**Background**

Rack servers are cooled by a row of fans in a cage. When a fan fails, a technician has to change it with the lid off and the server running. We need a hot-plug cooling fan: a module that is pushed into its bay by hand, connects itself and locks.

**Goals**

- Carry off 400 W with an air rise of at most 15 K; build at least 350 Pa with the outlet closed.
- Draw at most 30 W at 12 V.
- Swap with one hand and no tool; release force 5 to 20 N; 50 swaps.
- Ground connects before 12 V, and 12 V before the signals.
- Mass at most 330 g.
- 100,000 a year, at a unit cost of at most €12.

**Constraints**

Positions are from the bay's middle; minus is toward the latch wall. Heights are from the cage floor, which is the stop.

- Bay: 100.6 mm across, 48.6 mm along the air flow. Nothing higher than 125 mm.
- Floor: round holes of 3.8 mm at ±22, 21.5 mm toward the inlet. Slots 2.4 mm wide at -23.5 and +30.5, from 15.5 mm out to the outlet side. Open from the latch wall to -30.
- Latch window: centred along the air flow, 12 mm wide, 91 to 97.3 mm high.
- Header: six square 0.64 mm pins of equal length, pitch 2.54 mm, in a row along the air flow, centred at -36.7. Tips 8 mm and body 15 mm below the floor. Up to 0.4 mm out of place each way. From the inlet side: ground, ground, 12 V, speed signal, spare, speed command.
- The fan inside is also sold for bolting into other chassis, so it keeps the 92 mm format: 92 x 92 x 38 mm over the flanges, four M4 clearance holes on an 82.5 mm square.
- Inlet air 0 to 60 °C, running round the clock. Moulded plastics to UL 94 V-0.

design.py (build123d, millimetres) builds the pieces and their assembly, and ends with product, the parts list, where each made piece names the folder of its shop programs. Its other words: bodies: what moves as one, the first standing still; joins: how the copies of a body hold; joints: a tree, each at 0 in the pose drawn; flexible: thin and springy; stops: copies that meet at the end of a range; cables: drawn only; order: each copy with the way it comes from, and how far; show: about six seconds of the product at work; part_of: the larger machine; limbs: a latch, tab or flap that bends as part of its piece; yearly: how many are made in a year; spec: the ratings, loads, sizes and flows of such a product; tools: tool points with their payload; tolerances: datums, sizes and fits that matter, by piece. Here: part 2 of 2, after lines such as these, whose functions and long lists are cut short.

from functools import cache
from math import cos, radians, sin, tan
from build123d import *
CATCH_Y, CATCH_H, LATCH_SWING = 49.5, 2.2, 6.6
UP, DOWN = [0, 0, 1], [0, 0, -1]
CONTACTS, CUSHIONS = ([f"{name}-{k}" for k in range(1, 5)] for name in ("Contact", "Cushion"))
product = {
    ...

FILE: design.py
    "order": [
        {"put": ["Inlet shell-1"]},
        {"put": CUSHIONS, "from": UP, "travel": 30},
        {"group": "rotor", "steps": [
            {"put": ["Shaft-1"]}, {"put": ["Impeller-1"], "from": DOWN, "travel": 15},
            {"put": ["Yoke-1"], "from": UP, "travel": 40}, {"put": ["Magnet ring-1"], "from": UP, "travel": 30}]},
        {"group": "motor", "steps": [{"put": ["Stator-1"]}, {"put": ["Driver board-1"], "from": UP, "travel": 10}]},
        {"group": "fan", "steps": [
            {"put": ["Bearing tube-1"]}, {"put": ["Fan frame-1"], "from": UP, "travel": 40},
            {"put": ["@motor"], "from": DOWN, "travel": 35},
            {"put": ["Bearing outer ring-2", "Bearing inner ring-2"], "from": UP, "travel": 12},
            {"put": ["Preload spring-1"], "from": DOWN, "travel": 25},
            {"put": ["Bearing outer ring-1", "Bearing inner ring-1"], "from": DOWN, "travel": 20},
            {"put": ["@rotor"], "from": DOWN, "travel": 40},
            {"put": ["E-clip-1"], "path": [[-3.8, 0, 0], [0, 0, 10]]},
            {"put": ["Label-1"], "from": UP, "travel": 10}]},
        {"put": ["@fan"], "from": UP, "travel": 35},
        {"group": "plug", "steps": [{"put": ["Plug housing-1"]}, {"put": CONTACTS, "from": [0, 1, 0], "travel": 15}]},
        {"put": ["Grip cover-1"], "from": UP, "travel": 50},
        {"put": ["Latch side-1"], "path": [[0, 0, 2.1], [-30, 0, 0]]},
        {"put": ["@plug"], "from": [1, 0, 0], "travel": 15},
        {"put": ["Outlet shell-1"], "from": UP, "travel": 50}],
    "show": [{"move": {"latch": LATCH_SWING}, "seconds": 0.7}, {"move": {"latch": 0}, "seconds": 0.5}, {"move": {"spin": 2160}, "seconds": 5, "steady": True}],
    "part_of": "server",

    "spec": {"volts": 12, "watts": 25, "rpm": 9000, "grams": 295, "celsius": [-10, 70], "mates": [["Fan frame-1", "fan 92"]],
             "swap": {"pull": [0, 1, 0], "grip": "Grip cover-1", "release": "latch", "tools": False},
             "air": {"in": DOWN, "watts": 400, "rise": 12}, "amps": {"Contact-1": 2.1, "Contact-3": 2.1}},
}
